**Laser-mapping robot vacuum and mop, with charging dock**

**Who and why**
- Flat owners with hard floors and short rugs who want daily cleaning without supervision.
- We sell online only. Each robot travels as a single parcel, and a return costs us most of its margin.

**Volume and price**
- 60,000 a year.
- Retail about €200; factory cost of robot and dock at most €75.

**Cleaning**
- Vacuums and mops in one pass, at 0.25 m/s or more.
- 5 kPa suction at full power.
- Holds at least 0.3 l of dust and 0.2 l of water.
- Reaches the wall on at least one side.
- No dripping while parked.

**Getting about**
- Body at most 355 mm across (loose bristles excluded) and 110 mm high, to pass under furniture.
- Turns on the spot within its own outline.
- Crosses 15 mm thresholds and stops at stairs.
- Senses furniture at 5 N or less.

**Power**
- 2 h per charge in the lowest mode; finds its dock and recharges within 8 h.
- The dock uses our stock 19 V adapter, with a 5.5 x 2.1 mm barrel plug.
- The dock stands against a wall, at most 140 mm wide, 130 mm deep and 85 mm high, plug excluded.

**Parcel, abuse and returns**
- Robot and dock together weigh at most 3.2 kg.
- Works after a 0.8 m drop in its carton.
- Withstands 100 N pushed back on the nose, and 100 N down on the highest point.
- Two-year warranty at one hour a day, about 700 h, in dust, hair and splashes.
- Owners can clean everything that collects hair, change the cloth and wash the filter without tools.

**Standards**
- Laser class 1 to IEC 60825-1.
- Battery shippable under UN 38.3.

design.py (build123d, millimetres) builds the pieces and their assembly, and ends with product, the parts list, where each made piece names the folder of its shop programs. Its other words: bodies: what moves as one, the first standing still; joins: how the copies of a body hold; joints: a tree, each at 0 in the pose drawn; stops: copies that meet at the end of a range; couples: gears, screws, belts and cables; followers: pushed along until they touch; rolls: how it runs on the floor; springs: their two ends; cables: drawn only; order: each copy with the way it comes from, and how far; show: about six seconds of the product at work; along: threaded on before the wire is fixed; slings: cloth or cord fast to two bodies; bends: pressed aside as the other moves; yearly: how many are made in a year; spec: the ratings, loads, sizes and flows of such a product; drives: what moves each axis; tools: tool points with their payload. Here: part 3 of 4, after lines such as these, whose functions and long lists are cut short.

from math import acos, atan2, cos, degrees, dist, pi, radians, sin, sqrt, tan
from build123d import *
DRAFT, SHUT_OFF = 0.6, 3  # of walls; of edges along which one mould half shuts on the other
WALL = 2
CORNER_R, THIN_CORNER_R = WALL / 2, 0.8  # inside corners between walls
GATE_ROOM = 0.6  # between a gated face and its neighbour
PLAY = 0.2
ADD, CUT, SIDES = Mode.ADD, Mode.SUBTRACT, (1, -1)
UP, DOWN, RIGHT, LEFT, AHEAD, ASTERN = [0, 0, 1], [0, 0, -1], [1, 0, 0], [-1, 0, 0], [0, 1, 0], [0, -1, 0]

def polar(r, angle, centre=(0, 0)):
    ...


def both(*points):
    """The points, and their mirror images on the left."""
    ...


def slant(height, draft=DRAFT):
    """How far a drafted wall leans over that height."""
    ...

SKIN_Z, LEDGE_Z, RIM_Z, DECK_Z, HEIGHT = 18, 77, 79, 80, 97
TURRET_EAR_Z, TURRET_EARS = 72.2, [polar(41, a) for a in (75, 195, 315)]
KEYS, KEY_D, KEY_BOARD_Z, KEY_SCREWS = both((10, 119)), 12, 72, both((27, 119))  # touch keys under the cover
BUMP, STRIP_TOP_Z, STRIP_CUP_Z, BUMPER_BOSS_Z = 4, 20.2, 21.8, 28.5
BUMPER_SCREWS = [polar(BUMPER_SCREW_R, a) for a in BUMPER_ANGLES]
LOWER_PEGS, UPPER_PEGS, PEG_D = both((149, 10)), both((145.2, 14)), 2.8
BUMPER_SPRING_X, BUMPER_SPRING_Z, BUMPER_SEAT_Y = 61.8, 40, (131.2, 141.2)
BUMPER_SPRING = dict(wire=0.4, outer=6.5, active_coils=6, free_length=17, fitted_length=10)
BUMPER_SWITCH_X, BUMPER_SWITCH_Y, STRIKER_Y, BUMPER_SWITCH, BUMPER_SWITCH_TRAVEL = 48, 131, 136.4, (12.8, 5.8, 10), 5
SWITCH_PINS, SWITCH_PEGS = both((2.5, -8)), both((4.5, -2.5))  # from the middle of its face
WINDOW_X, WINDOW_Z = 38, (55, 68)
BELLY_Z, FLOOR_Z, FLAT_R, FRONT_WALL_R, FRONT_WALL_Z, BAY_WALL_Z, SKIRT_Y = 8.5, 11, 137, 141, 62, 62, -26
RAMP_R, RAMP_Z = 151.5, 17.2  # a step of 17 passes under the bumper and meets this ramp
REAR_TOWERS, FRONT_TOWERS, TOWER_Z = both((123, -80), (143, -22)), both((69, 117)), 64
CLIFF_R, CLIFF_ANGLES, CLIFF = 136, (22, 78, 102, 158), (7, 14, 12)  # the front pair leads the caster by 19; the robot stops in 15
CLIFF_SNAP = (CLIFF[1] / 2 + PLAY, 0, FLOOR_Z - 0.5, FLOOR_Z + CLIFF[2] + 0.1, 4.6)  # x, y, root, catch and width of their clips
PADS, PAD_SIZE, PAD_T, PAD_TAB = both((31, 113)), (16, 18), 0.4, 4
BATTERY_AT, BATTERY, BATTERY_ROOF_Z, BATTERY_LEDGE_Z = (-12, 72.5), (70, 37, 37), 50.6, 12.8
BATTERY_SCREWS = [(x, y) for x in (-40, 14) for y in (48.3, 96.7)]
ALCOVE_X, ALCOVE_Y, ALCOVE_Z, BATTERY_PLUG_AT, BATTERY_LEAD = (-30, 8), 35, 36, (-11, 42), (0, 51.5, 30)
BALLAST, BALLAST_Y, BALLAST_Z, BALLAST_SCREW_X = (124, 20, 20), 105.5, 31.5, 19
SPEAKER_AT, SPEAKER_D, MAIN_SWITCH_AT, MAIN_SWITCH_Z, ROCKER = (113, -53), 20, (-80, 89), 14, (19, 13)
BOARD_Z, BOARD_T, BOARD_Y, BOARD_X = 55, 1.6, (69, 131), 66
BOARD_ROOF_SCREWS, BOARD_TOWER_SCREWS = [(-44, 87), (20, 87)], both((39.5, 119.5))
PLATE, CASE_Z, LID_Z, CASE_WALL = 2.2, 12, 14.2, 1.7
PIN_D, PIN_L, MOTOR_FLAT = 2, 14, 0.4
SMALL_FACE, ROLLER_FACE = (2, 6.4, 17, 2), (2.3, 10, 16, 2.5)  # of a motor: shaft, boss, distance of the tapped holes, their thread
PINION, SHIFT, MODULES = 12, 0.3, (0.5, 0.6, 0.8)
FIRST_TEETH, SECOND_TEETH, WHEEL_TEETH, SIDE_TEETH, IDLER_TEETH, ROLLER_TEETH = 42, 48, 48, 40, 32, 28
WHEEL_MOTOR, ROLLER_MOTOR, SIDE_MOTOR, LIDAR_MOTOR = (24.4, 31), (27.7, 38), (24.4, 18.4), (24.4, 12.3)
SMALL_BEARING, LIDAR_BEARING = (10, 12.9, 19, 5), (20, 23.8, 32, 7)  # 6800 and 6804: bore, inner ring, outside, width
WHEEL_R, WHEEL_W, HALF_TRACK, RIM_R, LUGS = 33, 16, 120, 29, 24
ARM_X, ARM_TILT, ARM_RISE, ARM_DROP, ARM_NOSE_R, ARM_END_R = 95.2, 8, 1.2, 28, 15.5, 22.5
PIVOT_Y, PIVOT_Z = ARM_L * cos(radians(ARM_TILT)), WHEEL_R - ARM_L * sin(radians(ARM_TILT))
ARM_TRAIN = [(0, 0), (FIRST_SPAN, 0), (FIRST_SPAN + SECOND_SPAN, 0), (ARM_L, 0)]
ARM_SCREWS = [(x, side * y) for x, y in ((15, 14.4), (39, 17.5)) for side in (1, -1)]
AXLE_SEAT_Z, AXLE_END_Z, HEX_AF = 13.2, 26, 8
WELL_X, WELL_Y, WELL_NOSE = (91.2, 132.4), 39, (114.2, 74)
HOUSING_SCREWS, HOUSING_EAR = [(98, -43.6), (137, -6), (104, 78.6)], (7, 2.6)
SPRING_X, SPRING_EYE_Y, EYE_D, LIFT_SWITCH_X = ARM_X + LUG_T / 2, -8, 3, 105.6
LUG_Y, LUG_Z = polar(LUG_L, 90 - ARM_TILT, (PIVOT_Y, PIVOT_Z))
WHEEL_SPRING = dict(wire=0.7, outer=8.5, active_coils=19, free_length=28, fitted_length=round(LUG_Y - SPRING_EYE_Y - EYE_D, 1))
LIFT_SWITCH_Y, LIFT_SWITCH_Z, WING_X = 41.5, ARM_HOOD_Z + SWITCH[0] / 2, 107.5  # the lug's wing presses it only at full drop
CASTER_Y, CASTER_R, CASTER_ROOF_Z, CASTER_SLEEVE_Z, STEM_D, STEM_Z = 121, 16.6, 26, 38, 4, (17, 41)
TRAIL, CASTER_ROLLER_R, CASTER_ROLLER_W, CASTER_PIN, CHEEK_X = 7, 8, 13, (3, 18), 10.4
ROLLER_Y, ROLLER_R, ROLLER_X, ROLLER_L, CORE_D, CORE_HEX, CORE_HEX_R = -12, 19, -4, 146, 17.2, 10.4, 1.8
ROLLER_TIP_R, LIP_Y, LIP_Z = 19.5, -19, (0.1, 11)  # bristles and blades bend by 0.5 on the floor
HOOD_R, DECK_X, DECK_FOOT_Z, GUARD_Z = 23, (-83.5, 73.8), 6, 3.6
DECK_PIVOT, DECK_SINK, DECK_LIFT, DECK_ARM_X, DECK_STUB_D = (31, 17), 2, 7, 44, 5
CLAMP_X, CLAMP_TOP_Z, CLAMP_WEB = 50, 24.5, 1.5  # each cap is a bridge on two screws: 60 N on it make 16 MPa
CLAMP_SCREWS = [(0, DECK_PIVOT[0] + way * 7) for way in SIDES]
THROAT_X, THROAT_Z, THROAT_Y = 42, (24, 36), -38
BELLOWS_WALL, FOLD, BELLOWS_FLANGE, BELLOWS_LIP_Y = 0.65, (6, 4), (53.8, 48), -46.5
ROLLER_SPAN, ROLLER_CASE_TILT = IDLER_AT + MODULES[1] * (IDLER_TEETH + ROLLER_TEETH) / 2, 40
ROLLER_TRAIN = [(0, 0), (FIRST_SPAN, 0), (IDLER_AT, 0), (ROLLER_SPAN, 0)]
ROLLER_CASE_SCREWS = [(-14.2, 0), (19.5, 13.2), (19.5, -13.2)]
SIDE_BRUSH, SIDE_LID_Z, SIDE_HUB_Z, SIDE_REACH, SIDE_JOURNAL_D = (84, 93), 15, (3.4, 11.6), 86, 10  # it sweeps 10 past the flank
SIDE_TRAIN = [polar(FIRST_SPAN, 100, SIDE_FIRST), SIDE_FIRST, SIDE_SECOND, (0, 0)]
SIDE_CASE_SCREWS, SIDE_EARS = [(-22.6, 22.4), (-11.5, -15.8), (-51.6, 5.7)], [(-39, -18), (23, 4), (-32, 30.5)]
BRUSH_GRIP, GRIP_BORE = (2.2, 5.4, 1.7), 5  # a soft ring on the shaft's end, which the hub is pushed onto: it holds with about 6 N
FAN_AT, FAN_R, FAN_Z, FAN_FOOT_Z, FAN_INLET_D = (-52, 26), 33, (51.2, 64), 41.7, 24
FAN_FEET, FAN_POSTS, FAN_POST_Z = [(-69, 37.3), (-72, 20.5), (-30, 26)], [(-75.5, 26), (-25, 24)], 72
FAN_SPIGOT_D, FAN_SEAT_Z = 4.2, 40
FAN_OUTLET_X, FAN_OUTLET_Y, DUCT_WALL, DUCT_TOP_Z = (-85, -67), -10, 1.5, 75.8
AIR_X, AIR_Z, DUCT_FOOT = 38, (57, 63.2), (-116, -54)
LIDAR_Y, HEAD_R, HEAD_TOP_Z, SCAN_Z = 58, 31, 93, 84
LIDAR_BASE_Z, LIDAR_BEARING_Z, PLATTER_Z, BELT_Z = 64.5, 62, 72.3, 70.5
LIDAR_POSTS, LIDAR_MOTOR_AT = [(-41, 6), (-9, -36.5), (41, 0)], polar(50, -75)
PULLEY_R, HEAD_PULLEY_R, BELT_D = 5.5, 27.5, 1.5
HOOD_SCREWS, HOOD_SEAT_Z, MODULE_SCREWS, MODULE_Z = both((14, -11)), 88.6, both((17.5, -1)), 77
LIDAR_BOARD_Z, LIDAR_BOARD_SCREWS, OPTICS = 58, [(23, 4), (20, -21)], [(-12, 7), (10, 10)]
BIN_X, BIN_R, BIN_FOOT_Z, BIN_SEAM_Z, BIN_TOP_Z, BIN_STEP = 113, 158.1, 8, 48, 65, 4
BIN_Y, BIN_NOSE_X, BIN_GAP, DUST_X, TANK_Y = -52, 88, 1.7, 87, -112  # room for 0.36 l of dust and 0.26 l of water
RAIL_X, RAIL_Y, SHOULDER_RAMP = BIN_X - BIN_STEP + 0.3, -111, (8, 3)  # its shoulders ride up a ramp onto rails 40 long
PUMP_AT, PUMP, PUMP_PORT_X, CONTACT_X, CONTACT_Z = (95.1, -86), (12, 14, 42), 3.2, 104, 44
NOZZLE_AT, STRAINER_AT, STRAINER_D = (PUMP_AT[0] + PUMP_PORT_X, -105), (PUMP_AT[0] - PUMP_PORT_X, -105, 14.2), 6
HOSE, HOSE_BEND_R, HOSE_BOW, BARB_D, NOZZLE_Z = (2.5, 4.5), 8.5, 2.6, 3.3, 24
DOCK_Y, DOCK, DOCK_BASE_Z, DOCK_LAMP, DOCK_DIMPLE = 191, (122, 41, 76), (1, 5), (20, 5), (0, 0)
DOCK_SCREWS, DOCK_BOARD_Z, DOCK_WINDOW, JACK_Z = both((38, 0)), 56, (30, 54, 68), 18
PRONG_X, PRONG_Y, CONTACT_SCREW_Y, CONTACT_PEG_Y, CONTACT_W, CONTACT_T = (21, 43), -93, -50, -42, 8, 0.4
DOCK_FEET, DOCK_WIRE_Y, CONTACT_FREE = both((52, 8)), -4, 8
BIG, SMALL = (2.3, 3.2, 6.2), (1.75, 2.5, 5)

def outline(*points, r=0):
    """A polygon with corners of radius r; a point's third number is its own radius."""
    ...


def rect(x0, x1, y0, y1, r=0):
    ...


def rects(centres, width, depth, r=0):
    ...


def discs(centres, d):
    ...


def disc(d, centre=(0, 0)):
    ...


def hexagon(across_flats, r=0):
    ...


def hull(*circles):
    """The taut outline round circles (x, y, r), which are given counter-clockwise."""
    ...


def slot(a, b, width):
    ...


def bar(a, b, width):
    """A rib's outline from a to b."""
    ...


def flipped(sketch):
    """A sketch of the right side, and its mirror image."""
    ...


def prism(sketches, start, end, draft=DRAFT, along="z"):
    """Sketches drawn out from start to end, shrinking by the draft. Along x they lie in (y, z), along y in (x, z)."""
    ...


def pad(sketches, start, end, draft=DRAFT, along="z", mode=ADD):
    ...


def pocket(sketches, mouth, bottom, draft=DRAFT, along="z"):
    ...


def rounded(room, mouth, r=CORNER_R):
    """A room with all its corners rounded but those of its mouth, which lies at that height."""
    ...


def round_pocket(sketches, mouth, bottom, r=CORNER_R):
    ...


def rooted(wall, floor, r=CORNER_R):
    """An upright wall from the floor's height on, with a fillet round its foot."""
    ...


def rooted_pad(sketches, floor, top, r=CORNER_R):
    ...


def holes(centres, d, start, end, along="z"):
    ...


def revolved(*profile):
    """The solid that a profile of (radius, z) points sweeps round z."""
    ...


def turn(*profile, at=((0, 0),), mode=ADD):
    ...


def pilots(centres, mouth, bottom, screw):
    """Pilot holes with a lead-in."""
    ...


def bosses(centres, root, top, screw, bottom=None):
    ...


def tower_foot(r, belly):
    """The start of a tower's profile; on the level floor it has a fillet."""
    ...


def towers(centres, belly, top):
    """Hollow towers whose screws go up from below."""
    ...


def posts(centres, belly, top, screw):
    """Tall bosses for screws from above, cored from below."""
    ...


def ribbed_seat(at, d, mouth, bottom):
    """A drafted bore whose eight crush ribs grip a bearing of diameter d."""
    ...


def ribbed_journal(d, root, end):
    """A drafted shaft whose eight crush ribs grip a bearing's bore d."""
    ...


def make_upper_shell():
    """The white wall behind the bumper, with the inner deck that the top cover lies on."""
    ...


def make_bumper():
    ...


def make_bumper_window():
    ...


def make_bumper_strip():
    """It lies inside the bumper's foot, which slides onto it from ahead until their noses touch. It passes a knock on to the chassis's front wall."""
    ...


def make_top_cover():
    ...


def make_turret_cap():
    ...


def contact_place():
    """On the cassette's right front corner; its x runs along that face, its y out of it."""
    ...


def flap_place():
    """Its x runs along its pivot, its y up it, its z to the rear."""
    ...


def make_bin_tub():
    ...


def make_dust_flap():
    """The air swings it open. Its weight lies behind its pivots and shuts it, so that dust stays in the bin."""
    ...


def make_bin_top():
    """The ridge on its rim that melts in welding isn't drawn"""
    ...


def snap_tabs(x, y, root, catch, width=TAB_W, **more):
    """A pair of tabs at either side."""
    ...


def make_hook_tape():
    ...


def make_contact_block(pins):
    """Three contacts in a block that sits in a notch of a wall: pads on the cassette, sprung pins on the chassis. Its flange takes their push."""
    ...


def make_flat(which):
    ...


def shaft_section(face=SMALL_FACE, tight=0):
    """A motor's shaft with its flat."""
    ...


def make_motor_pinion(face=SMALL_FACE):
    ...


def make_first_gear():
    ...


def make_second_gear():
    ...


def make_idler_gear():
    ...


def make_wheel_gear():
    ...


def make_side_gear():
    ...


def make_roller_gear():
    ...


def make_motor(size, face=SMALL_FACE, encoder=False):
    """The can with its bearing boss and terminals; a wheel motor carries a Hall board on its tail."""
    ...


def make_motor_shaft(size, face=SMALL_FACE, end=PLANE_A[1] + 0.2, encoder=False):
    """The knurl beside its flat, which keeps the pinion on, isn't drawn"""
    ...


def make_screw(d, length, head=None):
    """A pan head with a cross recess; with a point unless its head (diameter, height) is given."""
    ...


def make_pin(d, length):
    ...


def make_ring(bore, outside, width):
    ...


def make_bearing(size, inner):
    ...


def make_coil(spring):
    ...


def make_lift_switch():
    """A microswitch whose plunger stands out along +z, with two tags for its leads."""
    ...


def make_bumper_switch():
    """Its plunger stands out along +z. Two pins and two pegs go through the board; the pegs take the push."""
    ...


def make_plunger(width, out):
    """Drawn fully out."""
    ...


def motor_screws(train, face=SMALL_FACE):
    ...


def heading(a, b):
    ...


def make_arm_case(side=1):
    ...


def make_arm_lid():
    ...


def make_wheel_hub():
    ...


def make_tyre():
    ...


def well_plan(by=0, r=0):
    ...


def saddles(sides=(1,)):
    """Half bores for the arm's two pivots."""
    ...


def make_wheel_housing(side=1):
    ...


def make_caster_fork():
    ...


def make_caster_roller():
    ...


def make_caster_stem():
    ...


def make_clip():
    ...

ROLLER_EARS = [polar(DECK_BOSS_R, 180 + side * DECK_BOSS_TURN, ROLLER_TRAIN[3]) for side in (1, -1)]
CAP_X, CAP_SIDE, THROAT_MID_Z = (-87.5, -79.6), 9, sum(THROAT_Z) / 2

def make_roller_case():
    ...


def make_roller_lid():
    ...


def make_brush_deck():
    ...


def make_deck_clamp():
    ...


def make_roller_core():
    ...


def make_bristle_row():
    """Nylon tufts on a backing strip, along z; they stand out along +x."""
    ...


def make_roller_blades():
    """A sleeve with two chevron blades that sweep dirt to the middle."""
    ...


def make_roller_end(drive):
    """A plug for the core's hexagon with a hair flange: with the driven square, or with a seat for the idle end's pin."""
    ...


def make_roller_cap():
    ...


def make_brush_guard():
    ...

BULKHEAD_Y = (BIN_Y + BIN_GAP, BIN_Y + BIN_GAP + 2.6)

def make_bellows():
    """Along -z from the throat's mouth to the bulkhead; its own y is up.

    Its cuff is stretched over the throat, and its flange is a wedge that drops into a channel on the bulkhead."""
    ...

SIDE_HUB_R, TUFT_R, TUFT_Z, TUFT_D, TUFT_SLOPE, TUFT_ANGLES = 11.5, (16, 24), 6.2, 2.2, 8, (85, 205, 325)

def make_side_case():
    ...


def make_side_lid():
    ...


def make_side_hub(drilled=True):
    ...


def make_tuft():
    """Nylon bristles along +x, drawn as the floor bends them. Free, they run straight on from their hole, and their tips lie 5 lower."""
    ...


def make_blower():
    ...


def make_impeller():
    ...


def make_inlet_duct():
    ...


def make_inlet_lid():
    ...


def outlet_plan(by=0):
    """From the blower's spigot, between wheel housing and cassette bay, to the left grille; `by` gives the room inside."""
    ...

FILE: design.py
def make_outlet_duct():
    low, high = FAN_Z[0] - 0.1, FAN_Z[1] + 0.1
    with BuildPart() as p:
        pad(outlet_plan(), low - DUCT_WALL, high)
        room, outfall, socket = outlet_plan(DUCT_WALL + 0.1), rect(-170, -126, -99, 0), rect(-99, 0, FAN_OUTLET_Y - 0.5, 30)
        add(rounded(prism(room, low, high, -DRAFT)[0], high, THIN_CORNER_R), mode=CUT)
        pocket([room & outfall, room & socket], low, high, -DRAFT)
        pocket(room & outfall, low - DUCT_WALL, low, 0)
        bosses([DUCT_FOOT], low - DUCT_WALL, FAN_SEAT_Z, BIG)
    return p.part


def make_outlet_lid():
    high = FAN_Z[1] + 0.1
    with BuildPart() as p:
        pad(outlet_plan(), high, high + DUCT_WALL, 0)
        pad((outlet_plan(DUCT_WALL + 0.35) - outlet_plan(DUCT_WALL + 1.4)) & rect(-125, 0, -99, FAN_OUTLET_Y - 2), high, high - 1, 0)
    return p.part


# ---------------------------------------------------------------- lidar, about its own axis

LIDAR_MOTOR_SCREWS = [polar(SMALL_FACE[2] / 2, a, LIDAR_MOTOR_AT) for a in (15, 195)]
TEETH_R, SENSOR_Y = (21.5, 23), -22.3


def make_lidar_base():
    left, rear, right = LIDAR_POSTS
    plan = hull((*left, 5), (-4, 0, 33.5), (*LIDAR_MOTOR_AT, 14.4), (*right, 5), (0, 0, 33)) + disc(9, rear)
    _, _, outside, width = LIDAR_BEARING
    top, seat, low = LIDAR_BASE_Z + WALL, outside / 2, LIDAR_BEARING_Z
    with BuildPart() as p:
        pad(plan, LIDAR_BASE_Z, top, 0)
        pad((disc(65) - disc(62.4)) - discs([rear], 8), top, top + 1.8, 0)
        turn((0, low - 1.5), (seat + 2, low - 1.5), (seat + 2.1, LIDAR_BASE_Z + 1), (seat + 2, low + width), (0, low + width))
        ribbed_seat((0, 0), outside, low + width, low)
        holes([(0, 0)], outside - 3, low - 2, low)
        bosses(LIDAR_BOARD_SCREWS, LIDAR_BASE_Z, LIDAR_BOARD_Z + 1.2, SMALL, LIDAR_BASE_Z + 0.8)
        holes(LIDAR_POSTS, BIG[1], LIDAR_BASE_Z, top)
        holes([LIDAR_MOTOR_AT], 6.5, LIDAR_BASE_Z, top)
        holes(LIDAR_MOTOR_SCREWS, 2.3, LIDAR_BASE_Z, top)
        pocket(rect(-2.6, 2.6, SENSOR_Y - 3.4, SENSOR_Y + 3.4), LIDAR_BASE_Z, top, 0)
    return p.part


def make_lidar_rotor():
    bore, _, _, width = LIDAR_BEARING
    seat, under, r = LIDAR_BEARING_Z + width, PLATTER_Z - WALL, HEAD_PULLEY_R
    with BuildPart() as p:
        turn((0, seat), (11.5, seat), (11.55, under), (r - 1.75, under), (r - 1.7, 68.4), (r + 1.5, 68.4), (r + 1.5, 69.4), (r + 0.02, 69.6), (r - 0.03, PLATTER_Z), (0, PLATTER_Z))
        ribbed_journal(bore, seat, LIDAR_BEARING_Z)
        pocket(disc(16.5), PLATTER_Z, LIDAR_BEARING_Z, 1.5)
        teeth = [(270 + a, 4 if a else 2) for a in range(0, 360, 24)]  # the narrow one is the zero mark: it stands in the sensor when the laser looks ahead
        pad([bar(polar(TEETH_R[0], a), polar(TEETH_R[1], a), wide) for a, wide in teeth], under, under - 3, 0)
        pad(discs(HOOD_SCREWS, 5.4), PLATTER_Z, HOOD_SEAT_Z)
        pilots(HOOD_SCREWS, HOOD_SEAT_Z, HOOD_SEAT_Z - 6.5, SMALL)
        pocket(discs(HOOD_SCREWS, 2.4), under, HOOD_SEAT_Z - 8)
        bosses(MODULE_SCREWS, PLATTER_Z, MODULE_Z, SMALL, under + 0.8)
    return p.part


def make_lidar_hood():
    t = 1.5
    with BuildPart() as p:
        turn((HEAD_R - t, PLATTER_Z), (HEAD_R, PLATTER_Z), (HEAD_R - 0.3, HEAD_TOP_Z, THIN_CORNER_R + t), (0, HEAD_TOP_Z), (0, HEAD_TOP_Z - t),
             (HEAD_R - t - 0.3, HEAD_TOP_Z - t, THIN_CORNER_R))
        pad(discs(HOOD_SCREWS, 7.6), HEAD_TOP_Z - t, HOOD_SEAT_Z)
        pocket(discs(HOOD_SCREWS, 4.9), HEAD_TOP_Z, HOOD_SEAT_Z + t)
        holes(HOOD_SCREWS, SMALL[1], HOOD_SEAT_Z, HEAD_TOP_Z)
        pocket([disc(d + 0.5, (x, SCAN_Z)) for x, d in OPTICS], 40, 20, 0, "y")  # laser and camera look through these
    return p.part


def make_lidar_pulley():
    with BuildPart() as p:
        turn((0, 68.5), (PULLEY_R + 1.3, 68.5), (PULLEY_R + 1.3, BELT_Z - 1.2), (PULLEY_R, BELT_Z - 0.7), (PULLEY_R, BELT_Z + 0.7), (PULLEY_R + 1.3, BELT_Z + 1.2),
             (PULLEY_R + 1.3, 72.5), (0, 72.5))
        pocket(disc(8.4) - disc(4.6), 72.5, 70, 0)
        pocket(shaft_section(tight=0.04), 68, 73, 0)
    return p.part


def make_belt():
    path = hull((0, 0, HEAD_PULLEY_R + BELT_D / 2), (*LIDAR_MOTOR_AT, PULLEY_R + BELT_D / 2)).wire()
    with BuildPart() as p:
        sweep(Plane(path @ 0, z_dir=path % 0) * disc(BELT_D).face(), path)
    return p.part


def make_range_module():
    """Laser, line camera and their board; below it the coil that takes up power, and the diode that sends the ranges."""
    top = MODULE_Z + 1.2
    with BuildPart() as p:
        pad(rect(-21, 21, -5, 15, 2), MODULE_Z, top, 0)
        pad(rect(-16.5, 16.5, 4, 14), top, SCAN_Z + 5.5, 0)
        pad([disc(d, (x, SCAN_Z)) for x, d in OPTICS], 14, 24, 0, "y")
        pad(disc(9), MODULE_Z, 69, 0)
        pad(disc(15), 69, 66, 0)
        holes(MODULE_SCREWS, SMALL[1], MODULE_Z, top)
    return p.part


def make_lidar_board():
    """The scanner's fixed board, with the sending coil and the slotted speed sensor."""
    top = LIDAR_BOARD_Z + 1.2
    with BuildPart() as p:
        pad(rect(-11, 27, -27, 8, 2), LIDAR_BOARD_Z, top, 0)
        pad(disc(15), top, 65.2, 0)
        pad(rect(-2.2, 2.2, SENSOR_Y - 3, SENSOR_Y + 3) - rect(-3, 3, SENSOR_Y - 1.5, SENSOR_Y + 1.5), top, 69.4, 0)
        pad(rect(-8, 2, -3, 3), LIDAR_BOARD_Z, LIDAR_BOARD_Z - 3.4, 0)
        holes(LIDAR_BOARD_SCREWS, SMALL[1], LIDAR_BOARD_Z, top)
    return p.part


# ---------------------------------------------------------------- chassis and electrics

def bay_plan(by):
    """The cassette's outline, wider by `by`, and open to the rear."""
    side, nose, front = BIN_X + 1 + by, BIN_NOSE_X + 1.2 + by * tan(pi / 8), BULKHEAD_Y[0] + by
    corner = front - (side - nose)
    return outline((-nose, front), (-side, corner), (-side, -170), (side, -170), (side, corner), (nose, front))


def battery_plan(by=0):
    x, y = BATTERY_AT
    return rect(x - 37 - by, x + 37 + by, y - 19.5 - by, y + 19.5 + by, 2 + by)


def alcove_plan(by=0):
    """Room behind the battery for its lead, and for a finger and thumb on its plug."""
    return rect(ALCOVE_X[0] - by, ALCOVE_X[1] + by, ALCOVE_Y - by, BATTERY_AT[1] - 15, 1 + by)


def hatch_plan(by=0):
    x, y = BATTERY_AT
    over_alcove = rect(ALCOVE_X[0] - 2 - by, ALCOVE_X[1] + 2 + by, ALCOVE_Y - 1.5 - by, y, 3 + by)
    return rect(x - 39 - by, x + 39 + by, y - 28 - by, y + 28 + by, 4 + by) + over_alcove


def cliff_places():
    return [Rot(0, 0, a) * Pos(CLIFF_R, 0, 0) for a in CLIFF_ANGLES]


def side_point(p):
    """A point of the side brush's case, on the chassis."""
    return SIDE_BRUSH[0] + p[0], SIDE_BRUSH[1] - p[1]

def make_chassis():
    rear = prism(rect(-170, 170, -170, SKIRT_Y), 0, 90, 0)[0]
    roof, rim = BATTERY_ROOF_Z, SKIN_Z - PLAY
    lidar_posts = [(x, y + LIDAR_Y) for x, y in LIDAR_POSTS]
    with BuildPart() as p:
        # floor, with a rim in front that carries the bumper, and a skirt for the side wall behind
        add(revolved((0, BELLY_Z), (RAMP_R, BELLY_Z), (RAMP_R, rim), (RAMP_R - 3.2, rim), (FLAT_R, FLOOR_Z), (0, FLOOR_Z)) - rear)
        add(revolved((0, BELLY_Z), (FLAT_R, BELLY_Z), (150, 11.6), (156, SKIN_Z), (156, 20), (154, 20), (153.9, 18.7), (149, 13.4), (FLAT_R, FLOOR_Z), (0, FLOOR_Z)) & rear)
        pad([s & (disc(300) - disc(2 * FRONT_WALL_R + 2)) for s in rects(both((BUMPER_SPRING_X, 130)), 9.4, 20)], rim, 12.5)
        pocket(discs(BUMPER_SCREWS, 6), 10, rim, 0)
        pad(discs(LOWER_PEGS, PEG_D), rim - 1, STRIP_TOP_Z)
        front = (disc(2 * FRONT_WALL_R + 5.2) - disc(2 * FRONT_WALL_R)) & rect(-170, 170, -19, 170)
        gaps = [bar((0.9 * x, 0.9 * y), (1.1 * x, 1.1 * y), 11) for x, y in FRONT_TOWERS] + [rect(-11, 11, 130, 150), bar(polar(130, 38.7), polar(150, 38.7), 5)]
        pad(front - gaps - disc(42, SIDE_BRUSH) - disc(9, side_point(SIDE_EARS[1])), 12.8, FRONT_WALL_Z)
        fillet([edge for edge in p.edges(Select.NEW).filter_by(GeomType.CIRCLE) if edge.length > 40], CORNER_R)
        pocket(disc(39.6, SIDE_BRUSH), rim, SIDE_LID_Z - PLAY, 0)
        pocket(rect(-57, 57, 120, 150), FRONT_WALL_Z, WINDOW_Z[0] - 5)
        seats = prism(discs(both((BUMPER_SPRING_X, BUMPER_SPRING_Z)), 7.4), 120, BUMPER_SEAT_Y[0], along="y")
        add([s - prism(disc(2 * FRONT_WALL_R + 2), 0, 90, 0)[0] for s in seats])
        pad(discs(both((BUMPER_SPRING_X, BUMPER_SPRING_Z)), 5.78), BUMPER_SEAT_Y[0], BUMPER_SEAT_Y[0] + 4, 2, "y")  # they grip the springs' first coils
        holes(both((BUMPER_SPRING_X, BUMPER_SPRING_Z)), 3, 140, BUMPER_SEAT_Y[0] - 1.5, "y")

        # cassette bay: walls, rails, and the ports in the bulkhead
        inside = revolved((0, 10), (FLAT_R, 10), (149.5, 12.5), (155, 18.4), (154.4, 70), (0, 70))
        bay_wall = prism(bay_plan(2.6) - bay_plan(0), FLOOR_Z - 1, BAY_WALL_Z)[0]
        beside_bellows = prism(flipped(rect(BELLOWS_FLANGE[0] + 1, 170, -170, 0)), 0, BAY_WALL_Z, 0)
        add([bay_wall & inside, *[rooted(bay_wall, FLOOR_Z) & side & inside for side in beside_bellows]])
        pocket(bay_plan(0) & rect(-RAIL_X, RAIL_X, -170, 0), 0, 22, 0)
        pocket(flipped(rect(BIN_X - BIN_STEP, BIN_X + 1, -170, -100) - disc(304)), 0, 22, 0)
        rail = outline((-60, FLOOR_Z - 1), (-60, SKIN_Z), (RAIL_Y + 3.5, SKIN_Z), (RAIL_Y, SKIN_Z - 2), (RAIL_Y, 13.5), (-101, 12.6), (-83, FLOOR_Z - 1))
        add([s & prism(rail, -BIN_X, BIN_X, 0, "x")[0] for s in prism(flipped(rect(RAIL_X, RAIL_X + 2.3, -170, 0) & bay_plan(1) & disc(2 * BIN_R - 2)), FLOOR_Z - 1, SKIN_Z)])
        pocket(rect(-THROAT_X, THROAT_X, *THROAT_Z, 3), BULKHEAD_Y[0] - 1, BULKHEAD_Y[1] + 1, 0, "y")
        pocket(rect(-AIR_X - 4.6, AIR_X + 4.6, BULKHEAD_Y[0] - 1, BULKHEAD_Y[1] + 1), BAY_WALL_Z, AIR_Z[0] - 3.6)
        add(contact_place() * prism(rect(-5.9, 5.9, 0.5, 7), -4, 20, -DRAFT)[0], mode=CUT)  # a tapered notch that wedges the contact block

        # wheel wells and the opening for the brush deck
        rooted_pad(flipped(well_plan()), FLOOR_Z, PIVOT_Z)
        pocket(flipped(well_plan(2.2, CORNER_R)), FLOOR_Z, PIVOT_Z, -DRAFT)
        pocket(flipped(well_plan(2.2, CORNER_R)), BELLY_Z, FLOOR_Z, 0)
        deck_opening = rect(0.6 - WELL_X[0], WELL_X[0] - 0.6, BULKHEAD_Y[1] + 1.4, 15, 2)
        pocket(deck_opening, BELLY_Z, FLOOR_Z + CORNER_R, 0)
        saddles((1, -1))
        half, top = BELLOWS_FLANGE
        channel = rect(half - 2.6, half + 2.2, BULKHEAD_Y[1] - 1, BELLOWS_LIP_Y + 2.2) - rect(0, half - 0.5, -60, BELLOWS_LIP_Y)
        pad(flipped(channel), BELLY_Z, top)
        pad(rect(-half, half, BELLOWS_LIP_Y, BELLOWS_LIP_Y + 1.6), BELLY_Z, FLOOR_Z + 3.5)
        ties = [bar(at, (at[0] + dx, at[1] + dy), 1.4) for at, (dx, dy) in zip(HOUSING_SCREWS, ((0, 5.5), (-5.5, 0), (0, -5.5)))]
        pad([s for tie in ties for s in flipped(tie)], FLOOR_Z, PIVOT_Z - 1)
        bosses(both(*HOUSING_SCREWS), FLOOR_Z, PIVOT_Z, BIG, FLOOR_Z + 1)
        y, z = DECK_PIVOT
        clamp_screws = both(*[(CLAMP_X, v) for _, v in CLAMP_SCREWS])
        pad([*rects(both((CLAMP_X, y)), 3.2, 14), discs(clamp_screws, 7.8)], FLOOR_Z, z)
        pocket(discs(clamp_screws, 4.9), BELLY_Z, z - CLAMP_WEB)
        holes(clamp_screws, SMALL[1], BELLY_Z, z)
        holes([DECK_PIVOT], DECK_STUB_D + 0.1, -60, 60, "x")

        # battery bay, open below, and the caster's well
        rooted_pad(hatch_plan(1.8), FLOOR_Z, BATTERY_LEDGE_Z + WALL)
        rooted_pad(battery_plan(WALL), BATTERY_LEDGE_Z + WALL, roof)
        rooted_pad(alcove_plan(WALL), BATTERY_LEDGE_Z + WALL, ALCOVE_Z + WALL)
        turn(*tower_foot(CASTER_R + 3.1, BELLY_Z), (CASTER_R + 2.9, CASTER_ROOF_Z + WALL), (4.2, CASTER_ROOF_Z + WALL, CORNER_R), (4, CASTER_SLEEVE_Z), (0, CASTER_SLEEVE_Z),
             at=[(0, CASTER_Y)])
        pad(rect(-1.2, 1.2, BOARD_Y[1] + 0.3, FRONT_WALL_R + 2.4), 12.8, WINDOW_Z[1])  # the fin between the dock receivers
        pocket(hatch_plan(), BELLY_Z, BATTERY_LEDGE_Z)
        round_pocket(battery_plan(), BATTERY_LEDGE_Z, roof - WALL)
        round_pocket(alcove_plan(), BATTERY_LEDGE_Z, ALCOVE_Z, 0.7)
        pocket(rects([BATTERY_PLUG_AT], 13.2, 4.8), ALCOVE_Z, ALCOVE_Z + WALL, 0)
        pad([slot((x, y), (x, y + (BATTERY_AT[1] - y) / 12), SMALL[2]) for x, y in BATTERY_SCREWS], BATTERY_LEDGE_Z + WALL, 20.5)
        pilots(BATTERY_SCREWS, BATTERY_LEDGE_Z, 19, SMALL)
        pad(rects([(BATTERY_AT[0] + way * (BATTERY[0] / 2 + 1.4), BATTERY_AT[1] + v) for way in (1, -1) for v in (-5, 9)], 2.4, 1.8), roof - 1, 22)
        turn((0, BELLY_Z), (CASTER_R + 1.1, BELLY_Z), (CASTER_R + 0.9, CASTER_ROOF_Z, CORNER_R), (2.5, CASTER_ROOF_Z), (2.2, CASTER_ROOF_Z + 0.3), (2.08, CASTER_SLEEVE_Z),
             (0, CASTER_SLEEVE_Z), at=[(0, CASTER_Y)], mode=CUT)

        # towers and posts
        towers(REAR_TOWERS, FLOOR_Z - 0.5, TOWER_Z)
        towers(FRONT_TOWERS, BELLY_Z, TOWER_Z)
        towers(FAN_FEET + [DUCT_FOOT], BELLY_Z, FAN_SEAT_Z)
        holes(FAN_FEET, FAN_SPIGOT_D + 0.3, FAN_SEAT_Z - WALL, FAN_SEAT_Z)
        pocket(deck_opening & disc(16, FAN_FEET[1]), BELLY_Z, FLOOR_Z + CORNER_R, 0)
        posts(lidar_posts[1:], BELLY_Z, LIDAR_BASE_Z, BIG)
        bosses(lidar_posts[:1], roof, LIDAR_BASE_Z, BIG, roof + 1)
        posts(BOARD_TOWER_SCREWS, BELLY_Z, BOARD_Z, SMALL)
        bosses(BOARD_ROOF_SCREWS, roof, BOARD_Z, SMALL, roof - 1.1)
        bosses([side_point(at) for at in SIDE_EARS], FLOOR_Z, SIDE_LID_Z, SMALL, BELLY_Z)
        pad([bar((x, BALLAST_Y), (0.75 * x, BALLAST_Y + 3.9), 1.6) for x, _ in both((BALLAST_SCREW_X, 0))], FLOOR_Z, CASTER_ROOF_Z)
        bosses(both((BALLAST_SCREW_X, BALLAST_Y)), FLOOR_Z, BALLAST_Z, BIG, BALLAST_Z - 14)
        add(revolved((FLAT_R - 5, BELLY_Z - 3), (RAMP_R + 0.5, RAMP_Z + 0.3), (RAMP_R + 0.5, BELLY_Z - 3)) - rear, mode=CUT)  # the ramp, at 31 degrees

        # nests for cliff sensors, speaker and main switch; slots for the charging pads
        depth, width, _ = CLIFF
        seat, window = rects([(0, 0)], depth + 0.1, width + 0.4)[0], rects([(0, 0)], depth - 2, width + 0.4)[0]
        clips = [Rot(0, 0, 90) * tab for tab in snap_tabs(*CLIFF_SNAP, ramp=0)]
        add([place * s for place in cliff_places() for s in prism(window, 0, 15, 0) + prism(seat, FLOOR_Z, 15, 0)], mode=CUT)
        add([place * s for place in cliff_places() for s in prism(rects(both((depth / 2 + 0.8, 0)), 1.5, width), FLOOR_Z - 0.2, 19) + clips])
        pad(disc(SPEAKER_D + 3.2, SPEAKER_AT) - disc(SPEAKER_D + PLAY, SPEAKER_AT), FLOOR_Z, FLOOR_Z + 3, 0)
        holes([SPEAKER_AT] + [polar(5, a, SPEAKER_AT) for a in range(0, 360, 60)], 2, BELLY_Z, FLOOR_Z)
        length, width = ROCKER  # the panel hole of a KCD1 rocker
        rooted_pad(rects([MAIN_SWITCH_AT], length + 9, width + 9, 3), FLOOR_Z, MAIN_SWITCH_Z + WALL)
        round_pocket(rects([MAIN_SWITCH_AT], length + 5, width + 5, 1.5), BELLY_Z, MAIN_SWITCH_Z)
        pocket(rects([MAIN_SWITCH_AT], length, width), MAIN_SWITCH_Z, MAIN_SWITCH_Z + WALL, 0)
        pocket(rects([(x, y + way * (PAD_SIZE[1] / 2 - 0.6)) for x, y in PADS for way in (1, -1)], PAD_TAB + 0.4, 1.2), BELLY_Z, FLOOR_Z, 0)
        holes([SIDE_BRUSH], 24.4, BELLY_Z - 1, FLOOR_Z + 1)

        # ribs
        ribs = [((-92, 29.5), (-CLAMP_X, 29.5)), ((CLAMP_X, 29.5), (92, 29.5)), ((-25.5, 26), (40, 26)), ((-100, 80), (-100, 99)), ((-53, 104), (-93, 104))]
        pad([bar(a, b, 1.3) for a, b in ribs], FLOOR_Z, 14)
        webs = [((-52, 72.5), (-92, 72.5)), ((-42, 101), (-42, 135.5)), ((42, 119), (42, 135.5)), ((112, -70.5), (137.5, -70.5)), ((-112, -70.5), (-137.5, -70.5))]
        pad([bar(a, b, 1.7) for a, b in webs], FLOOR_Z, 24)
    return p.part


COVER_TAIL_Y = ALCOVE_Y - 1.5 + GATE_ROOM  # the battery cover's gated edge


def make_battery_cover():
    with BuildPart() as p:
        pad(hatch_plan(-0.25) & rect(-99, 99, COVER_TAIL_Y, 170), BELLY_Z, BATTERY_LEDGE_Z)
        pocket(hatch_plan(-1.8) - discs(BATTERY_SCREWS, 7.6), BATTERY_LEDGE_Z, FLOOR_Z, 0)
        holes(BATTERY_SCREWS, 4.8, BELLY_Z, FLOOR_Z)
        holes(BATTERY_SCREWS, SMALL[1], FLOOR_Z, BATTERY_LEDGE_Z)
    return p.part


def make_battery():
    """Four 18650 cells in a sleeve, with their protection board at one end."""
    length, depth, height = BATTERY
    with BuildPart() as p:
        pad(rect(-depth / 2, depth / 2, 0, height, 9), -length / 2, length / 2, 0, "x")
        pocket([disc(3, at) for at in ((0, -0.6), (0, height + 0.6), (-depth / 2 - 0.6, height / 2), (depth / 2 + 0.6, height / 2))], -length / 2, length / 2 - 5, 0, "x")
        x, y, z = Vector(BATTERY_LEAD) - Vector(*BATTERY_AT, FLOOR_Z)
        pad(rect(x - 4.5, x + 4.5, y - 1.5, 2 - depth / 2), z, z + 4, 0)  # where its lead leaves the sleeve
    return p.part


def make_cliff_sensor():
    depth, width, height = CLIFF
    with BuildPart() as p:
        pad(rect(-depth / 2, depth / 2, -width / 2, width / 2), FLOOR_Z, FLOOR_Z + height, 0)
        pad(discs([(0, -3), (0, 3)], 4.4), FLOOR_Z, FLOOR_Z - 1.2, 0)
        pad(rect(-2, 2, -4, 4), FLOOR_Z + height, FLOOR_Z + height + 3, 0)
    return p.part


def make_speaker():
    with BuildPart() as p:
        turn((0, 1), (SPEAKER_D / 2 - 1.5, 0.6), (SPEAKER_D / 2 - 1.5, 0), (SPEAKER_D / 2, 0), (SPEAKER_D / 2, 3), (6, 3.5), (6, 5.5), (0, 5.5))
    return p.part


def panel_wings(width):
    """The sprung wings of a part that snaps into a wall, which lies from z = 0 upward."""
    pad([outline((side * width / 2, WALL + 0.05), (side * (width / 2 + 0.6), WALL + 0.05), (side * width / 2, WALL + 5)) for side in SIDES], -1.8, 1.8, 0, "y")


def make_battery_socket():
    with BuildPart() as p:
        pad(rect(-6.5, 6.5, -2.3, 2.3), -6, 9, 0)
        pad(rect(-8, 8, -2.3, 2.3), 0, -1.2, 0)
        panel_wings(13)
        pocket(rect(-5, 5, -1.6, 1.6), -6, 1, 0)
    return p.part


def make_battery_plug():
    with BuildPart() as p:
        pad(rect(-5.02, 5.02, -1.62, 1.62), -6, 1, 0)
        pad(rect(-5.5, 5.5, -2.3, 2.3), -6, -12, 0)
    return p.part


def make_ballast():
    length, depth, height = BALLAST
    with BuildPart() as p:
        pad(rect(-depth / 2, depth / 2, 0, height, 0.5), -length / 2, length / 2, 0, "x")
        holes(both((BALLAST_SCREW_X, 0)), BIG[1], 0, height)
    return p.part


def make_main_switch():
    length, width = ROCKER
    with BuildPart() as p:
        pad(rects([(0, 0)], length - PLAY, width - PLAY), 0, 12, 0)
        pad(rects([(0, 0)], length + 2, width + 2), 0, -1.8, 0)
        pad(outline((-7, -1.8), (-7, -2.4), (0, -2.8), (7, -5), (7, -1.8)), -4.8, 4.8, 0, "y")
        pad(rects(both((3.5, 0)), 0.8, 4.8), 12, 18, 0)
        panel_wings(length - PLAY)
    return p.part


def strip(path, thickness, radius, width):
    """Bent strip along a centre line of (y, z) points, with that inner radius."""
    with BuildSketch() as s:
        with BuildLine():
            FilletPolyline(*path, radius=radius + thickness / 2)
        trace(line_width=thickness)
    return prism(s.sketch, -width / 2, width / 2, 0, "x")[0]


def make_charging_pad(folded=True):
    """Its two tabs go up through the floor and are folded over."""
    (width, length), under, over, fold = PAD_SIZE, BELLY_Z - PAD_T / 2, FLOOR_Z + PAD_T / 2, 3
    half = length / 2 - PAD_T / 2 - 0.1
    ends = [(half, over), (half - fold, over)] if folded else [(half, over + fold - 0.26)]
    with BuildPart() as p:
        add(strip([*[(-y, z) for y, z in ends[::-1]], (-half, under), (half, under), *ends], PAD_T, PAD_T, PAD_TAB))
        pad(rect(-width / 2, width / 2, 1.5 - length / 2, length / 2 - 1.5, 2), BELLY_Z - PAD_T, BELLY_Z, 0)
    return p.part


CONTACT_RAMPS = (-68.5, -74, -81, -85)


def dock_contact_path():
    low, high = DOCK_BASE_Z[1] - 1.8 - CONTACT_T / 2, BELLY_Z - PAD_T - CONTACT_T / 2
    rise, top, fall, tip = CONTACT_RAMPS
    return [(1, low), (rise, low), (top, high), (fall, high), (tip, high - (fall - tip))]


def make_dock_contact():
    """Drawn as the robot presses it down. Free, it stands CONTACT_FREE degrees higher, which gives 1 N."""
    with BuildPart() as p:
        add(strip(dock_contact_path(), CONTACT_T, 2 * CONTACT_T, CONTACT_W))
        holes([(0, CONTACT_SCREW_Y)], SMALL[1], 0, 4)
        holes([(0, CONTACT_PEG_Y)], 2.1, 0, 4)
        holes([(0, DOCK_WIRE_Y)], 1.5, 0, 4)
    return p.part


def board_outlines():
    """Corners and screw holes of each board."""
    rear, front = BOARD_Y
    main = [(-BOARD_X, rear), (BOARD_X, rear), (BOARD_X, 106), (56, 118), (56, front), (-56, front), (-56, 118), (-BOARD_X, 106)]
    return {"main": (main, BOARD_ROOF_SCREWS + BOARD_TOWER_SCREWS, SMALL[1]),
            "key": ([(-32, 105), (32, 105), (32, 130), (-32, 130)], KEY_SCREWS, SMALL[1]),
            "dock": ([(-45, -14), (45, -14), (45, 14), (-45, 14)], DOCK_SCREWS, BIG[1])}


def switch_holes(which):
    """Where the bumper switches' pins or pegs go through the main board."""
    return [(side * BUMPER_SWITCH_X + u, BUMPER_SWITCH_Y + v) for side in SIDES for u, v in which]


def make_board(which):
    corners, screws, hole = board_outlines()[which]
    with BuildPart() as p:
        pad(outline(*corners), 0, BOARD_T, 0)
        holes(screws, hole, 0, BOARD_T)
        if which == "main":
            holes(switch_holes(SWITCH_PINS), 1, 0, BOARD_T)
            holes(switch_holes(SWITCH_PEGS), 1.6, 0, BOARD_T)
    return p.part


def make_jack():
    """A panel socket for a 5.5 x 2.1 barrel plug, with an M8 x 1 thread."""
    with BuildPart() as p:
        turn((0, -13), (3.25, -13), (3.25, -8), (4, -8), (4, 0), (5, 0), (5, 2), (2.85, 2), (2.85, -7.5), (1, -7.5), (1, 1), (0, 1))
    return p.part


def make_jack_nut():
    with BuildPart() as p:
        pad(hexagon(13) - disc(8), 0, 4, 0)
    return p.part


def make_foot():
    with BuildPart() as p:
        turn((0, -1), (3.4, -1), (4, 0), (0, 0))
    return p.part


def make_light_pipe():
    with BuildPart() as p:
        pad(disc(3), DOCK_BOARD_Z + BOARD_T + 1.6, DOCK[2] - 0.5, 0)
    return p.part


# ---------------------------------------------------------------- places

def frame(origin, z_dir, x_dir):
    return Plane(origin, x_dir=x_dir, z_dir=z_dir).location


def from_above(points, z, on=Pos()):
    return [on * Pos(x, y, z) for x, y in points]


def from_below(points, z, on=Pos()):
    return [place * Rot(180, 0, 0) for place in from_above(points, z, on)]


def meshed(place, train, stages):
    """The places of a train's four shafts, motor first, each turned so that its teeth fall into the next one's gaps."""
    angles = [0]
    for (driver, driven), at, after in list(zip(stages, train, train[1:]))[::-1]:
        toward = heading(after, at)
        angles.insert(0, toward + 180 + 180 / driver + (toward - angles[0]) * driven / driver)
    return [place * Pos(*at) * Rot(0, 0, angle) for at, angle in zip(train, angles)]


WHEEL_STAGES = [(PINION, FIRST_TEETH), (PINION, SECOND_TEETH), (PINION, WHEEL_TEETH)]
ROLLER_STAGES = [(PINION, FIRST_TEETH), (PINION, IDLER_TEETH), (IDLER_TEETH, ROLLER_TEETH)]
SIDE_STAGES = [(PINION, FIRST_TEETH), (PINION, SECOND_TEETH), (PINION, SIDE_TEETH)]

ARMS = [frame((side * ARM_X, PIVOT_Y, PIVOT_Z), (side, 0, 0), (0, *polar(1, 180 - ARM_TILT))) for side in SIDES]
WHEEL_MOTORS = [ARMS[0] * Rot(0, 0, 180), ARMS[1]]  # both with their plugs up
ROLLER_CASE = frame((DECK_X[1], *polar(ROLLER_SPAN, ROLLER_CASE_TILT, (ROLLER_Y, ROLLER_R))), RIGHT, (0, *polar(1, 180 + ROLLER_CASE_TILT)))
SIDE_CASE = frame((*SIDE_BRUSH, SIDE_LID_Z + LID_Z), DOWN, RIGHT)
ROLLER_MOTOR_PLACE, SIDE_MOTOR_PLACE = ROLLER_CASE * Pos(0, 0, -1), SIDE_CASE * Pos(*SIDE_TRAIN[0]) * Rot(0, 0, heading(*SIDE_TRAIN[:2]))
CASES = [(ARMS[0], ARM_TRAIN, WHEEL_STAGES), (ARMS[1], ARM_TRAIN, WHEEL_STAGES), (ROLLER_CASE, ROLLER_TRAIN, ROLLER_STAGES), (SIDE_CASE, SIDE_TRAIN, SIDE_STAGES)]
SHAFTS = [meshed(*case) for case in CASES]
WHEELS = [shafts[3] * Pos(0, 0, HALF_TRACK - ARM_X) for shafts in SHAFTS[:2]]
ROLLER = SHAFTS[2][3] * Pos(0, 0, ROLLER_X - DECK_X[1])
IDLE_END = ROLLER * Rot(180, 0, 0) * Pos(0, 0, ROLLER_L / 2)
SIDE_HUB = Pos(*SIDE_BRUSH)
LIDAR, CASTER, DOCK_AT = Pos(0, LIDAR_Y), Pos(0, CASTER_Y), Pos(0, DOCK_Y)
LIDAR_MOTOR_PLACE = LIDAR * Pos(*LIDAR_MOTOR_AT, LIDAR_BASE_Z) * Rot(0, 0, -75)
CASTER_AXLE = frame((0, CASTER_Y - TRAIL, CASTER_ROLLER_R), RIGHT, AHEAD)
LIFT_SWITCHES = [frame((side * LIFT_SWITCH_X, LIFT_SWITCH_Y, LIFT_SWITCH_Z), AHEAD, DOWN) for side in SIDES]
BUMPER_SWITCHES = [frame((side * BUMPER_SWITCH_X, BUMPER_SWITCH_Y, BOARD_Z + BOARD_T + BUMPER_SWITCH[1] / 2), AHEAD, RIGHT) for side in SIDES]
SPRING_START_Y = SPRING_EYE_Y + EYE_D / 2
AIR_MID_Z = sum(AIR_Z) / 2
PUMP_PLACE, MAIN_SWITCH = Pos(*PUMP_AT, BIN_FOOT_Z + WALL), Pos(*MAIN_SWITCH_AT, MAIN_SWITCH_Z)
# In the straight part of the feed hose; the valve's ball and spring aren't drawn
HOSE_VALVE = frame((NOZZLE_AT[0], NOZZLE_AT[1] - HOSE_BOW / 2, (BIN_SEAM_Z + NOZZLE_Z + 1) / 2), (0, HOSE_BOW, NOZZLE_Z + 1 - BIN_SEAM_Z), RIGHT)
BATTERY_SOCKET, BAY_CONTACTS = Pos(*BATTERY_PLUG_AT, ALCOVE_Z), contact_place() * Pos(0, 2.35, 0) * Rot(0, 0, 180)
JACK_X, DOCK_BOARD, DOCK_WINDOW_Z = DOCK[0] / 2 - 1, DOCK_AT * Pos(0, 0, DOCK_BOARD_Z), sum(DOCK_WINDOW[1:]) / 2
DOCK_WINDOW_PLACE = DOCK_AT * Pos(0, WALL - DOCK[1] / 2 + (DOCK_WINDOW_Z - DOCK_BASE_Z[1]) * tan(radians(1)), DOCK_WINDOW_Z) * Rot(89, 0, 0)

if __name__ == "__main__":
    small_screw, big_screw, long_screw = make_screw(2.2, 6.5), make_screw(2.9, 9.5), make_screw(2.9, 13)
    lid_screw, motor_screw, gear_pin = make_screw(2.2, 9.5), make_screw(2, 5, (4, 1.6)), make_pin(PIN_D, PIN_L)
    roller_motor_screw, ballast_screw = make_screw(2.5, 6, (5, 2.1)), make_screw(2.9, 32)
    pinion, first_gear, second_gear, wheel_gear = make_motor_pinion(), make_first_gear(), make_second_gear(), make_wheel_gear()
    arm_lid, hub, tyre = make_arm_lid(), make_wheel_hub(), make_tyre()
    wheel_motor, wheel_shaft = make_motor(WHEEL_MOTOR, encoder=True), make_motor_shaft(WHEEL_MOTOR, encoder=True)
    outer_ring, inner_ring = make_bearing(SMALL_BEARING, False), make_bearing(SMALL_BEARING, True)
    bumper_switch, bumper_plunger = make_bumper_switch(), make_plunger(5, BUMPER_SWITCH_TRAVEL)
    lift_switch, lift_plunger = make_lift_switch(), make_plunger(3, 2)
    wheel_spring, bumper_spring = make_coil(WHEEL_SPRING), make_coil(BUMPER_SPRING)
    cliff_sensor, charging_pad, dock_contact, clamp = make_cliff_sensor(), make_charging_pad(), make_dock_contact(), make_deck_clamp()
    tuft, bristle_row, hook_tape, foot = make_tuft(), make_bristle_row(), make_hook_tape(), make_foot()
    fan_mount, key_pad = make_flat("mount"), make_flat("key")
    bearing_seats = [shafts[3] * Pos(0, 0, z) for shafts, z in zip(SHAFTS, (AXLE_SEAT_Z, AXLE_SEAT_Z, 1))]
    assembly = Compound(children=[
        Pos() * make_chassis(),  # Chassis-1
        Pos() * make_upper_shell(),  # Upper shell-1
        Pos() * make_top_cover(),  # Top cover-1
        *[place * long_screw for place in from_below(REAR_TOWERS + FRONT_TOWERS, TOWER_Z - WALL)],  # Cover screw
        LIDAR * make_turret_cap(),  # Turret cap-1
        *[place * small_screw for place in from_below(TURRET_EARS, TURRET_EAR_Z, LIDAR)],  # Turret screw
        Pos(0, 0, KEY_BOARD_Z) * make_board("key"),  # Key board-1
        *[place * key_pad for place in from_above(KEYS, KEY_BOARD_Z + BOARD_T)],  # Key pad
        *[place * small_screw for place in from_below(KEY_SCREWS, KEY_BOARD_Z)],  # Key board screw

        Pos() * make_bumper(),  # Bumper-1
        Pos() * make_bumper_window(),  # Bumper window-1
        Pos() * make_bumper_strip(),  # Bumper strip-1
        *[place * small_screw for place in from_below(BUMPER_SCREWS, SKIN_Z + WALL)],  # Bumper screw
        *[frame((side * BUMPER_SPRING_X, BUMPER_SEAT_Y[0], BUMPER_SPRING_Z), AHEAD, RIGHT) * bumper_spring for side in SIDES],  # Bumper spring
        *[place * bumper_switch for place in BUMPER_SWITCHES],  # Bumper switch
        *[place * bumper_plunger for place in BUMPER_SWITCHES],  # Bumper switch plunger

        ARMS[0] * make_arm_case(1),  # Right arm case-1
        ARMS[1] * make_arm_case(-1),  # Left arm case-1
        *[arm * arm_lid for arm in ARMS],  # Arm lid
        *[place * lid_screw for arm in ARMS for place in from_above(ARM_SCREWS, LID_Z, arm)],  # Arm screw
        *[place * wheel_motor for place in WHEEL_MOTORS],  # Wheel motor
        *[shafts[0] * wheel_shaft for shafts in SHAFTS[:2]],  # Wheel motor rotor
        *[place * motor_screw for case, train, _ in CASES[:2] + CASES[3:] for place in from_above(motor_screws(train), PLATE, case)],  # Motor screw
        *[place * gear_pin for case, train, _ in CASES for place in from_above(train[1:3], 0.1, case)],  # Gear pin
        *[SHAFTS[k][0] * pinion for k in (0, 1, 3)],  # Motor pinion
        *[shafts[1] * first_gear for shafts in SHAFTS],  # First gear
        *[SHAFTS[k][2] * second_gear for k in (0, 1, 3)],  # Second gear
        *[shafts[3] * wheel_gear for shafts in SHAFTS[:2]],  # Wheel gear
        *[place * outer_ring for place in bearing_seats],  # Output bearing outer ring
        *[place * inner_ring for place in bearing_seats],  # Output bearing inner ring
        *[wheel * hub for wheel in WHEELS],  # Wheel hub
        *[wheel * tyre for wheel in WHEELS],  # Tyre
        *[shafts[3] * Pos(0, 0, AXLE_END_Z + PLAY + WALL) * big_screw for shafts in SHAFTS[:2]],  # Wheel screw
        Pos() * make_wheel_housing(1),  # Right wheel housing-1
        Pos() * make_wheel_housing(-1),  # Left wheel housing-1
        *[place * big_screw for place in from_above(both(*HOUSING_SCREWS), PIVOT_Z + HOUSING_EAR[1])],  # Housing screw
        *[frame((side * SPRING_X, SPRING_START_Y, LUG_Z), AHEAD, RIGHT) * wheel_spring for side in SIDES],  # Wheel spring
        *[place * lift_switch for place in LIFT_SWITCHES],  # Lift switch
        *[place * lift_plunger for place in LIFT_SWITCHES],  # Lift switch plunger

        CASTER * make_caster_fork(),  # Caster fork-1
        CASTER * make_caster_stem(),  # Caster stem-1
        CASTER * Pos(0, 0, CASTER_SLEEVE_Z + 0.22) * make_clip(),  # Caster clip-1
        CASTER_AXLE * make_caster_roller(),  # Caster roller-1
        CASTER_AXLE * Pos(0, 0, -CASTER_PIN[1] / 2) * make_pin(*CASTER_PIN),  # Caster pin-1

        Pos() * make_brush_deck(),  # Brush deck-1
        *[Pos(side * CLAMP_X, 0, 0) * clamp for side in SIDES],  # Deck clamp
        *[place * small_screw for side in SIDES for place in from_below(CLAMP_SCREWS, DECK_PIVOT[1] - CLAMP_WEB, Pos(side * CLAMP_X, 0))],  # Clamp screw
        ROLLER_CASE * make_roller_case(),  # Roller gear case-1
        ROLLER_CASE * make_roller_lid(),  # Roller gear lid-1
        *[place * lid_screw for place in from_above(ROLLER_CASE_SCREWS, LID_Z, ROLLER_CASE)],  # Roller case screw
        *[place * small_screw for place in from_above(ROLLER_EARS, WALL, ROLLER_CASE)],  # Roller drive screw
        ROLLER_MOTOR_PLACE * make_motor(ROLLER_MOTOR, ROLLER_FACE),  # Roller motor-1
        SHAFTS[2][0] * make_motor_shaft(ROLLER_MOTOR, ROLLER_FACE),  # Roller motor rotor-1
        *[place * roller_motor_screw for place in from_above(motor_screws(ROLLER_TRAIN, ROLLER_FACE), PLATE, ROLLER_CASE)],  # Roller motor screw
        SHAFTS[2][0] * make_motor_pinion(ROLLER_FACE),  # Roller pinion-1
        SHAFTS[2][2] * make_idler_gear(),  # Idler gear-1
        SHAFTS[2][3] * make_roller_gear(),  # Roller gear-1
        ROLLER * make_roller_core(),  # Roller core-1
        ROLLER * make_roller_blades(),  # Roller blades-1
        *[ROLLER * Rot(0, 0, angle) * bristle_row for angle in (0, 180)],  # Bristle row
        ROLLER * Pos(0, 0, ROLLER_L / 2) * make_roller_end(True),  # Roller drive end-1
        IDLE_END * make_roller_end(False),  # Roller idle end-1
        IDLE_END * Pos(0, 0, -8) * make_pin(3, 16),  # Roller pin-1
        IDLE_END * Pos(0, 0, 1.5) * make_flat("felt"),  # Felt seal-1
        frame((CAP_X[1], ROLLER_Y, ROLLER_R), LEFT, AHEAD) * make_roller_cap(),  # Roller cap-1
        Pos() * make_brush_guard(),  # Brush guard-1
        frame((ROLLER_X, ROLLER_Y + LIP_Y + 1, 0), ASTERN, RIGHT) * make_flat("lip"),  # Guard lip-1
        frame((0, THROAT_Y, THROAT_MID_Z), AHEAD, LEFT) * make_bellows(),  # Bellows-1

        SIDE_CASE * make_side_case(),  # Side gear case-1
        SIDE_CASE * make_side_lid(),  # Side gear lid-1
        *[place * lid_screw for place in from_above(SIDE_CASE_SCREWS, LID_Z, SIDE_CASE)],  # Side case screw
        *[place * small_screw for place in from_below(SIDE_EARS, LID_Z - WALL, SIDE_CASE)],  # Side drive screw
        SIDE_MOTOR_PLACE * make_motor(SIDE_MOTOR),  # Side motor-1

        SHAFTS[3][0] * make_motor_shaft(SIDE_MOTOR),  # Side motor rotor-1
        SHAFTS[3][3] * make_side_gear(),  # Side brush gear-1
        SIDE_HUB * make_side_hub(),  # Side brush hub-1
        *[SIDE_HUB * Rot(0, 0, angle) * tuft for angle in TUFT_ANGLES],  # Tuft
        SIDE_HUB * Pos(0, 0, SIDE_HUB_Z[0] + 1.9) * make_ring(*BRUSH_GRIP),  # Brush grip-1
        *[place * small_screw for place in from_below([SIDE_BRUSH], SIDE_HUB_Z[0] + 1.9)],  # Side brush screw

        Pos() * make_blower(),  # Blower-1
        Pos(*FAN_AT) * make_impeller(),  # Impeller-1
        *[place * fan_mount for place in from_above(FAN_FEET, FAN_SEAT_Z)],  # Fan mount
        *[place * big_screw for place in from_below(FAN_FEET + [DUCT_FOOT], FAN_SEAT_Z - WALL)],  # Fan screw
        Pos(*FAN_AT, FAN_Z[1]) * make_flat("fan"),  # Fan seal-1
        Pos() * make_inlet_duct(),  # Inlet duct-1
        Pos() * make_inlet_lid(),  # Inlet duct lid-1
        *[place * small_screw for place in from_above(FAN_POSTS, FAN_POST_Z + WALL)],  # Duct screw
        Pos() * make_outlet_duct(),  # Outlet duct-1
        Pos() * make_outlet_lid(),  # Outlet duct lid-1
        Pos(0, BULKHEAD_Y[0] + slant(DUCT_TOP_Z - AIR_MID_Z), AIR_MID_Z) * Rot(90 + DRAFT, 0, 0) * make_flat("air"),  # Air seal-1
        Pos(0, BULKHEAD_Y[0] + slant(THROAT_MID_Z - FLOOR_Z + 1), THROAT_MID_Z) * Rot(90 - DRAFT, 0, 0) * make_flat("dirt"),  # Dirt seal-1

        LIDAR * make_lidar_base(),  # Lidar base-1
        *[place * big_screw for place in from_above(LIDAR_POSTS, LIDAR_BASE_Z + WALL, LIDAR)],  # Lidar screw
        LIDAR * Pos(0, 0, LIDAR_BEARING_Z) * make_bearing(LIDAR_BEARING, False),  # Lidar bearing outer ring-1
        LIDAR * Pos(0, 0, LIDAR_BEARING_Z) * make_bearing(LIDAR_BEARING, True),  # Lidar bearing inner ring-1
        LIDAR * make_lidar_rotor(),  # Lidar rotor-1
        LIDAR * make_range_module(),  # Range module-1
        LIDAR * make_lidar_hood(),  # Lidar hood-1
        *[place * small_screw for place in from_above(MODULE_SCREWS, MODULE_Z + 1.2, LIDAR) + from_above(HOOD_SCREWS, HOOD_SEAT_Z + 1.5, LIDAR)],  # Head screw
        LIDAR * make_lidar_board(),  # Lidar base module-1
        *[place * small_screw for place in from_below(LIDAR_BOARD_SCREWS, LIDAR_BOARD_Z, LIDAR)],  # Base module screw
        LIDAR_MOTOR_PLACE * make_motor(LIDAR_MOTOR),  # Lidar motor-1
        LIDAR_MOTOR_PLACE * make_motor_shaft(LIDAR_MOTOR, end=8),  # Lidar motor rotor-1
        *[place * motor_screw for place in from_above(LIDAR_MOTOR_SCREWS, LIDAR_BASE_Z + WALL, LIDAR)],  # Lidar motor screw
        LIDAR_MOTOR_PLACE * Pos(0, 0, -LIDAR_BASE_Z) * make_lidar_pulley(),  # Lidar pulley-1
        LIDAR * Pos(0, 0, BELT_Z) * make_belt(),  # Lidar belt-1

        Pos(0, 0, BOARD_Z) * make_board("main"),  # Main board-1
        *[place * small_screw for place in from_above(BOARD_ROOF_SCREWS + BOARD_TOWER_SCREWS, BOARD_Z + BOARD_T)],  # Board screw
        Pos(*BATTERY_AT, FLOOR_Z) * make_battery(),  # Battery-1
        Pos(*BATTERY_AT, BATTERY_ROOF_Z - WALL - 1) * make_flat("battery"),  # Battery pad-1
        BATTERY_SOCKET * make_battery_socket(),  # Battery socket-1
        BATTERY_SOCKET * make_battery_plug(),  # Battery plug-1
        Pos(0, BALLAST_Y, BALLAST_Z) * make_ballast(),  # Ballast-1
        *[place * ballast_screw for place in from_above(both((BALLAST_SCREW_X, BALLAST_Y)), BALLAST_Z + BALLAST[2])],  # Ballast screw
        Pos() * make_battery_cover(),  # Battery cover-1
        *[place * small_screw for place in from_below(BATTERY_SCREWS, FLOOR_Z)],  # Battery screw
        *[place * cliff_sensor for place in cliff_places()],  # Cliff sensor
        *[Pos(*at) * charging_pad for at in PADS],  # Charging pad
        Pos(*SPEAKER_AT, FLOOR_Z) * make_speaker(),  # Speaker-1
        MAIN_SWITCH * make_main_switch(),  # Main switch-1
        BAY_CONTACTS * make_contact_block(1.05),  # Bay contacts-1

        Pos() * make_bin_tub(),  # Bin tub-1
        flap_place() * make_dust_flap(),  # Dust flap-1
        Pos() * make_bin_top(),  # Bin top-1
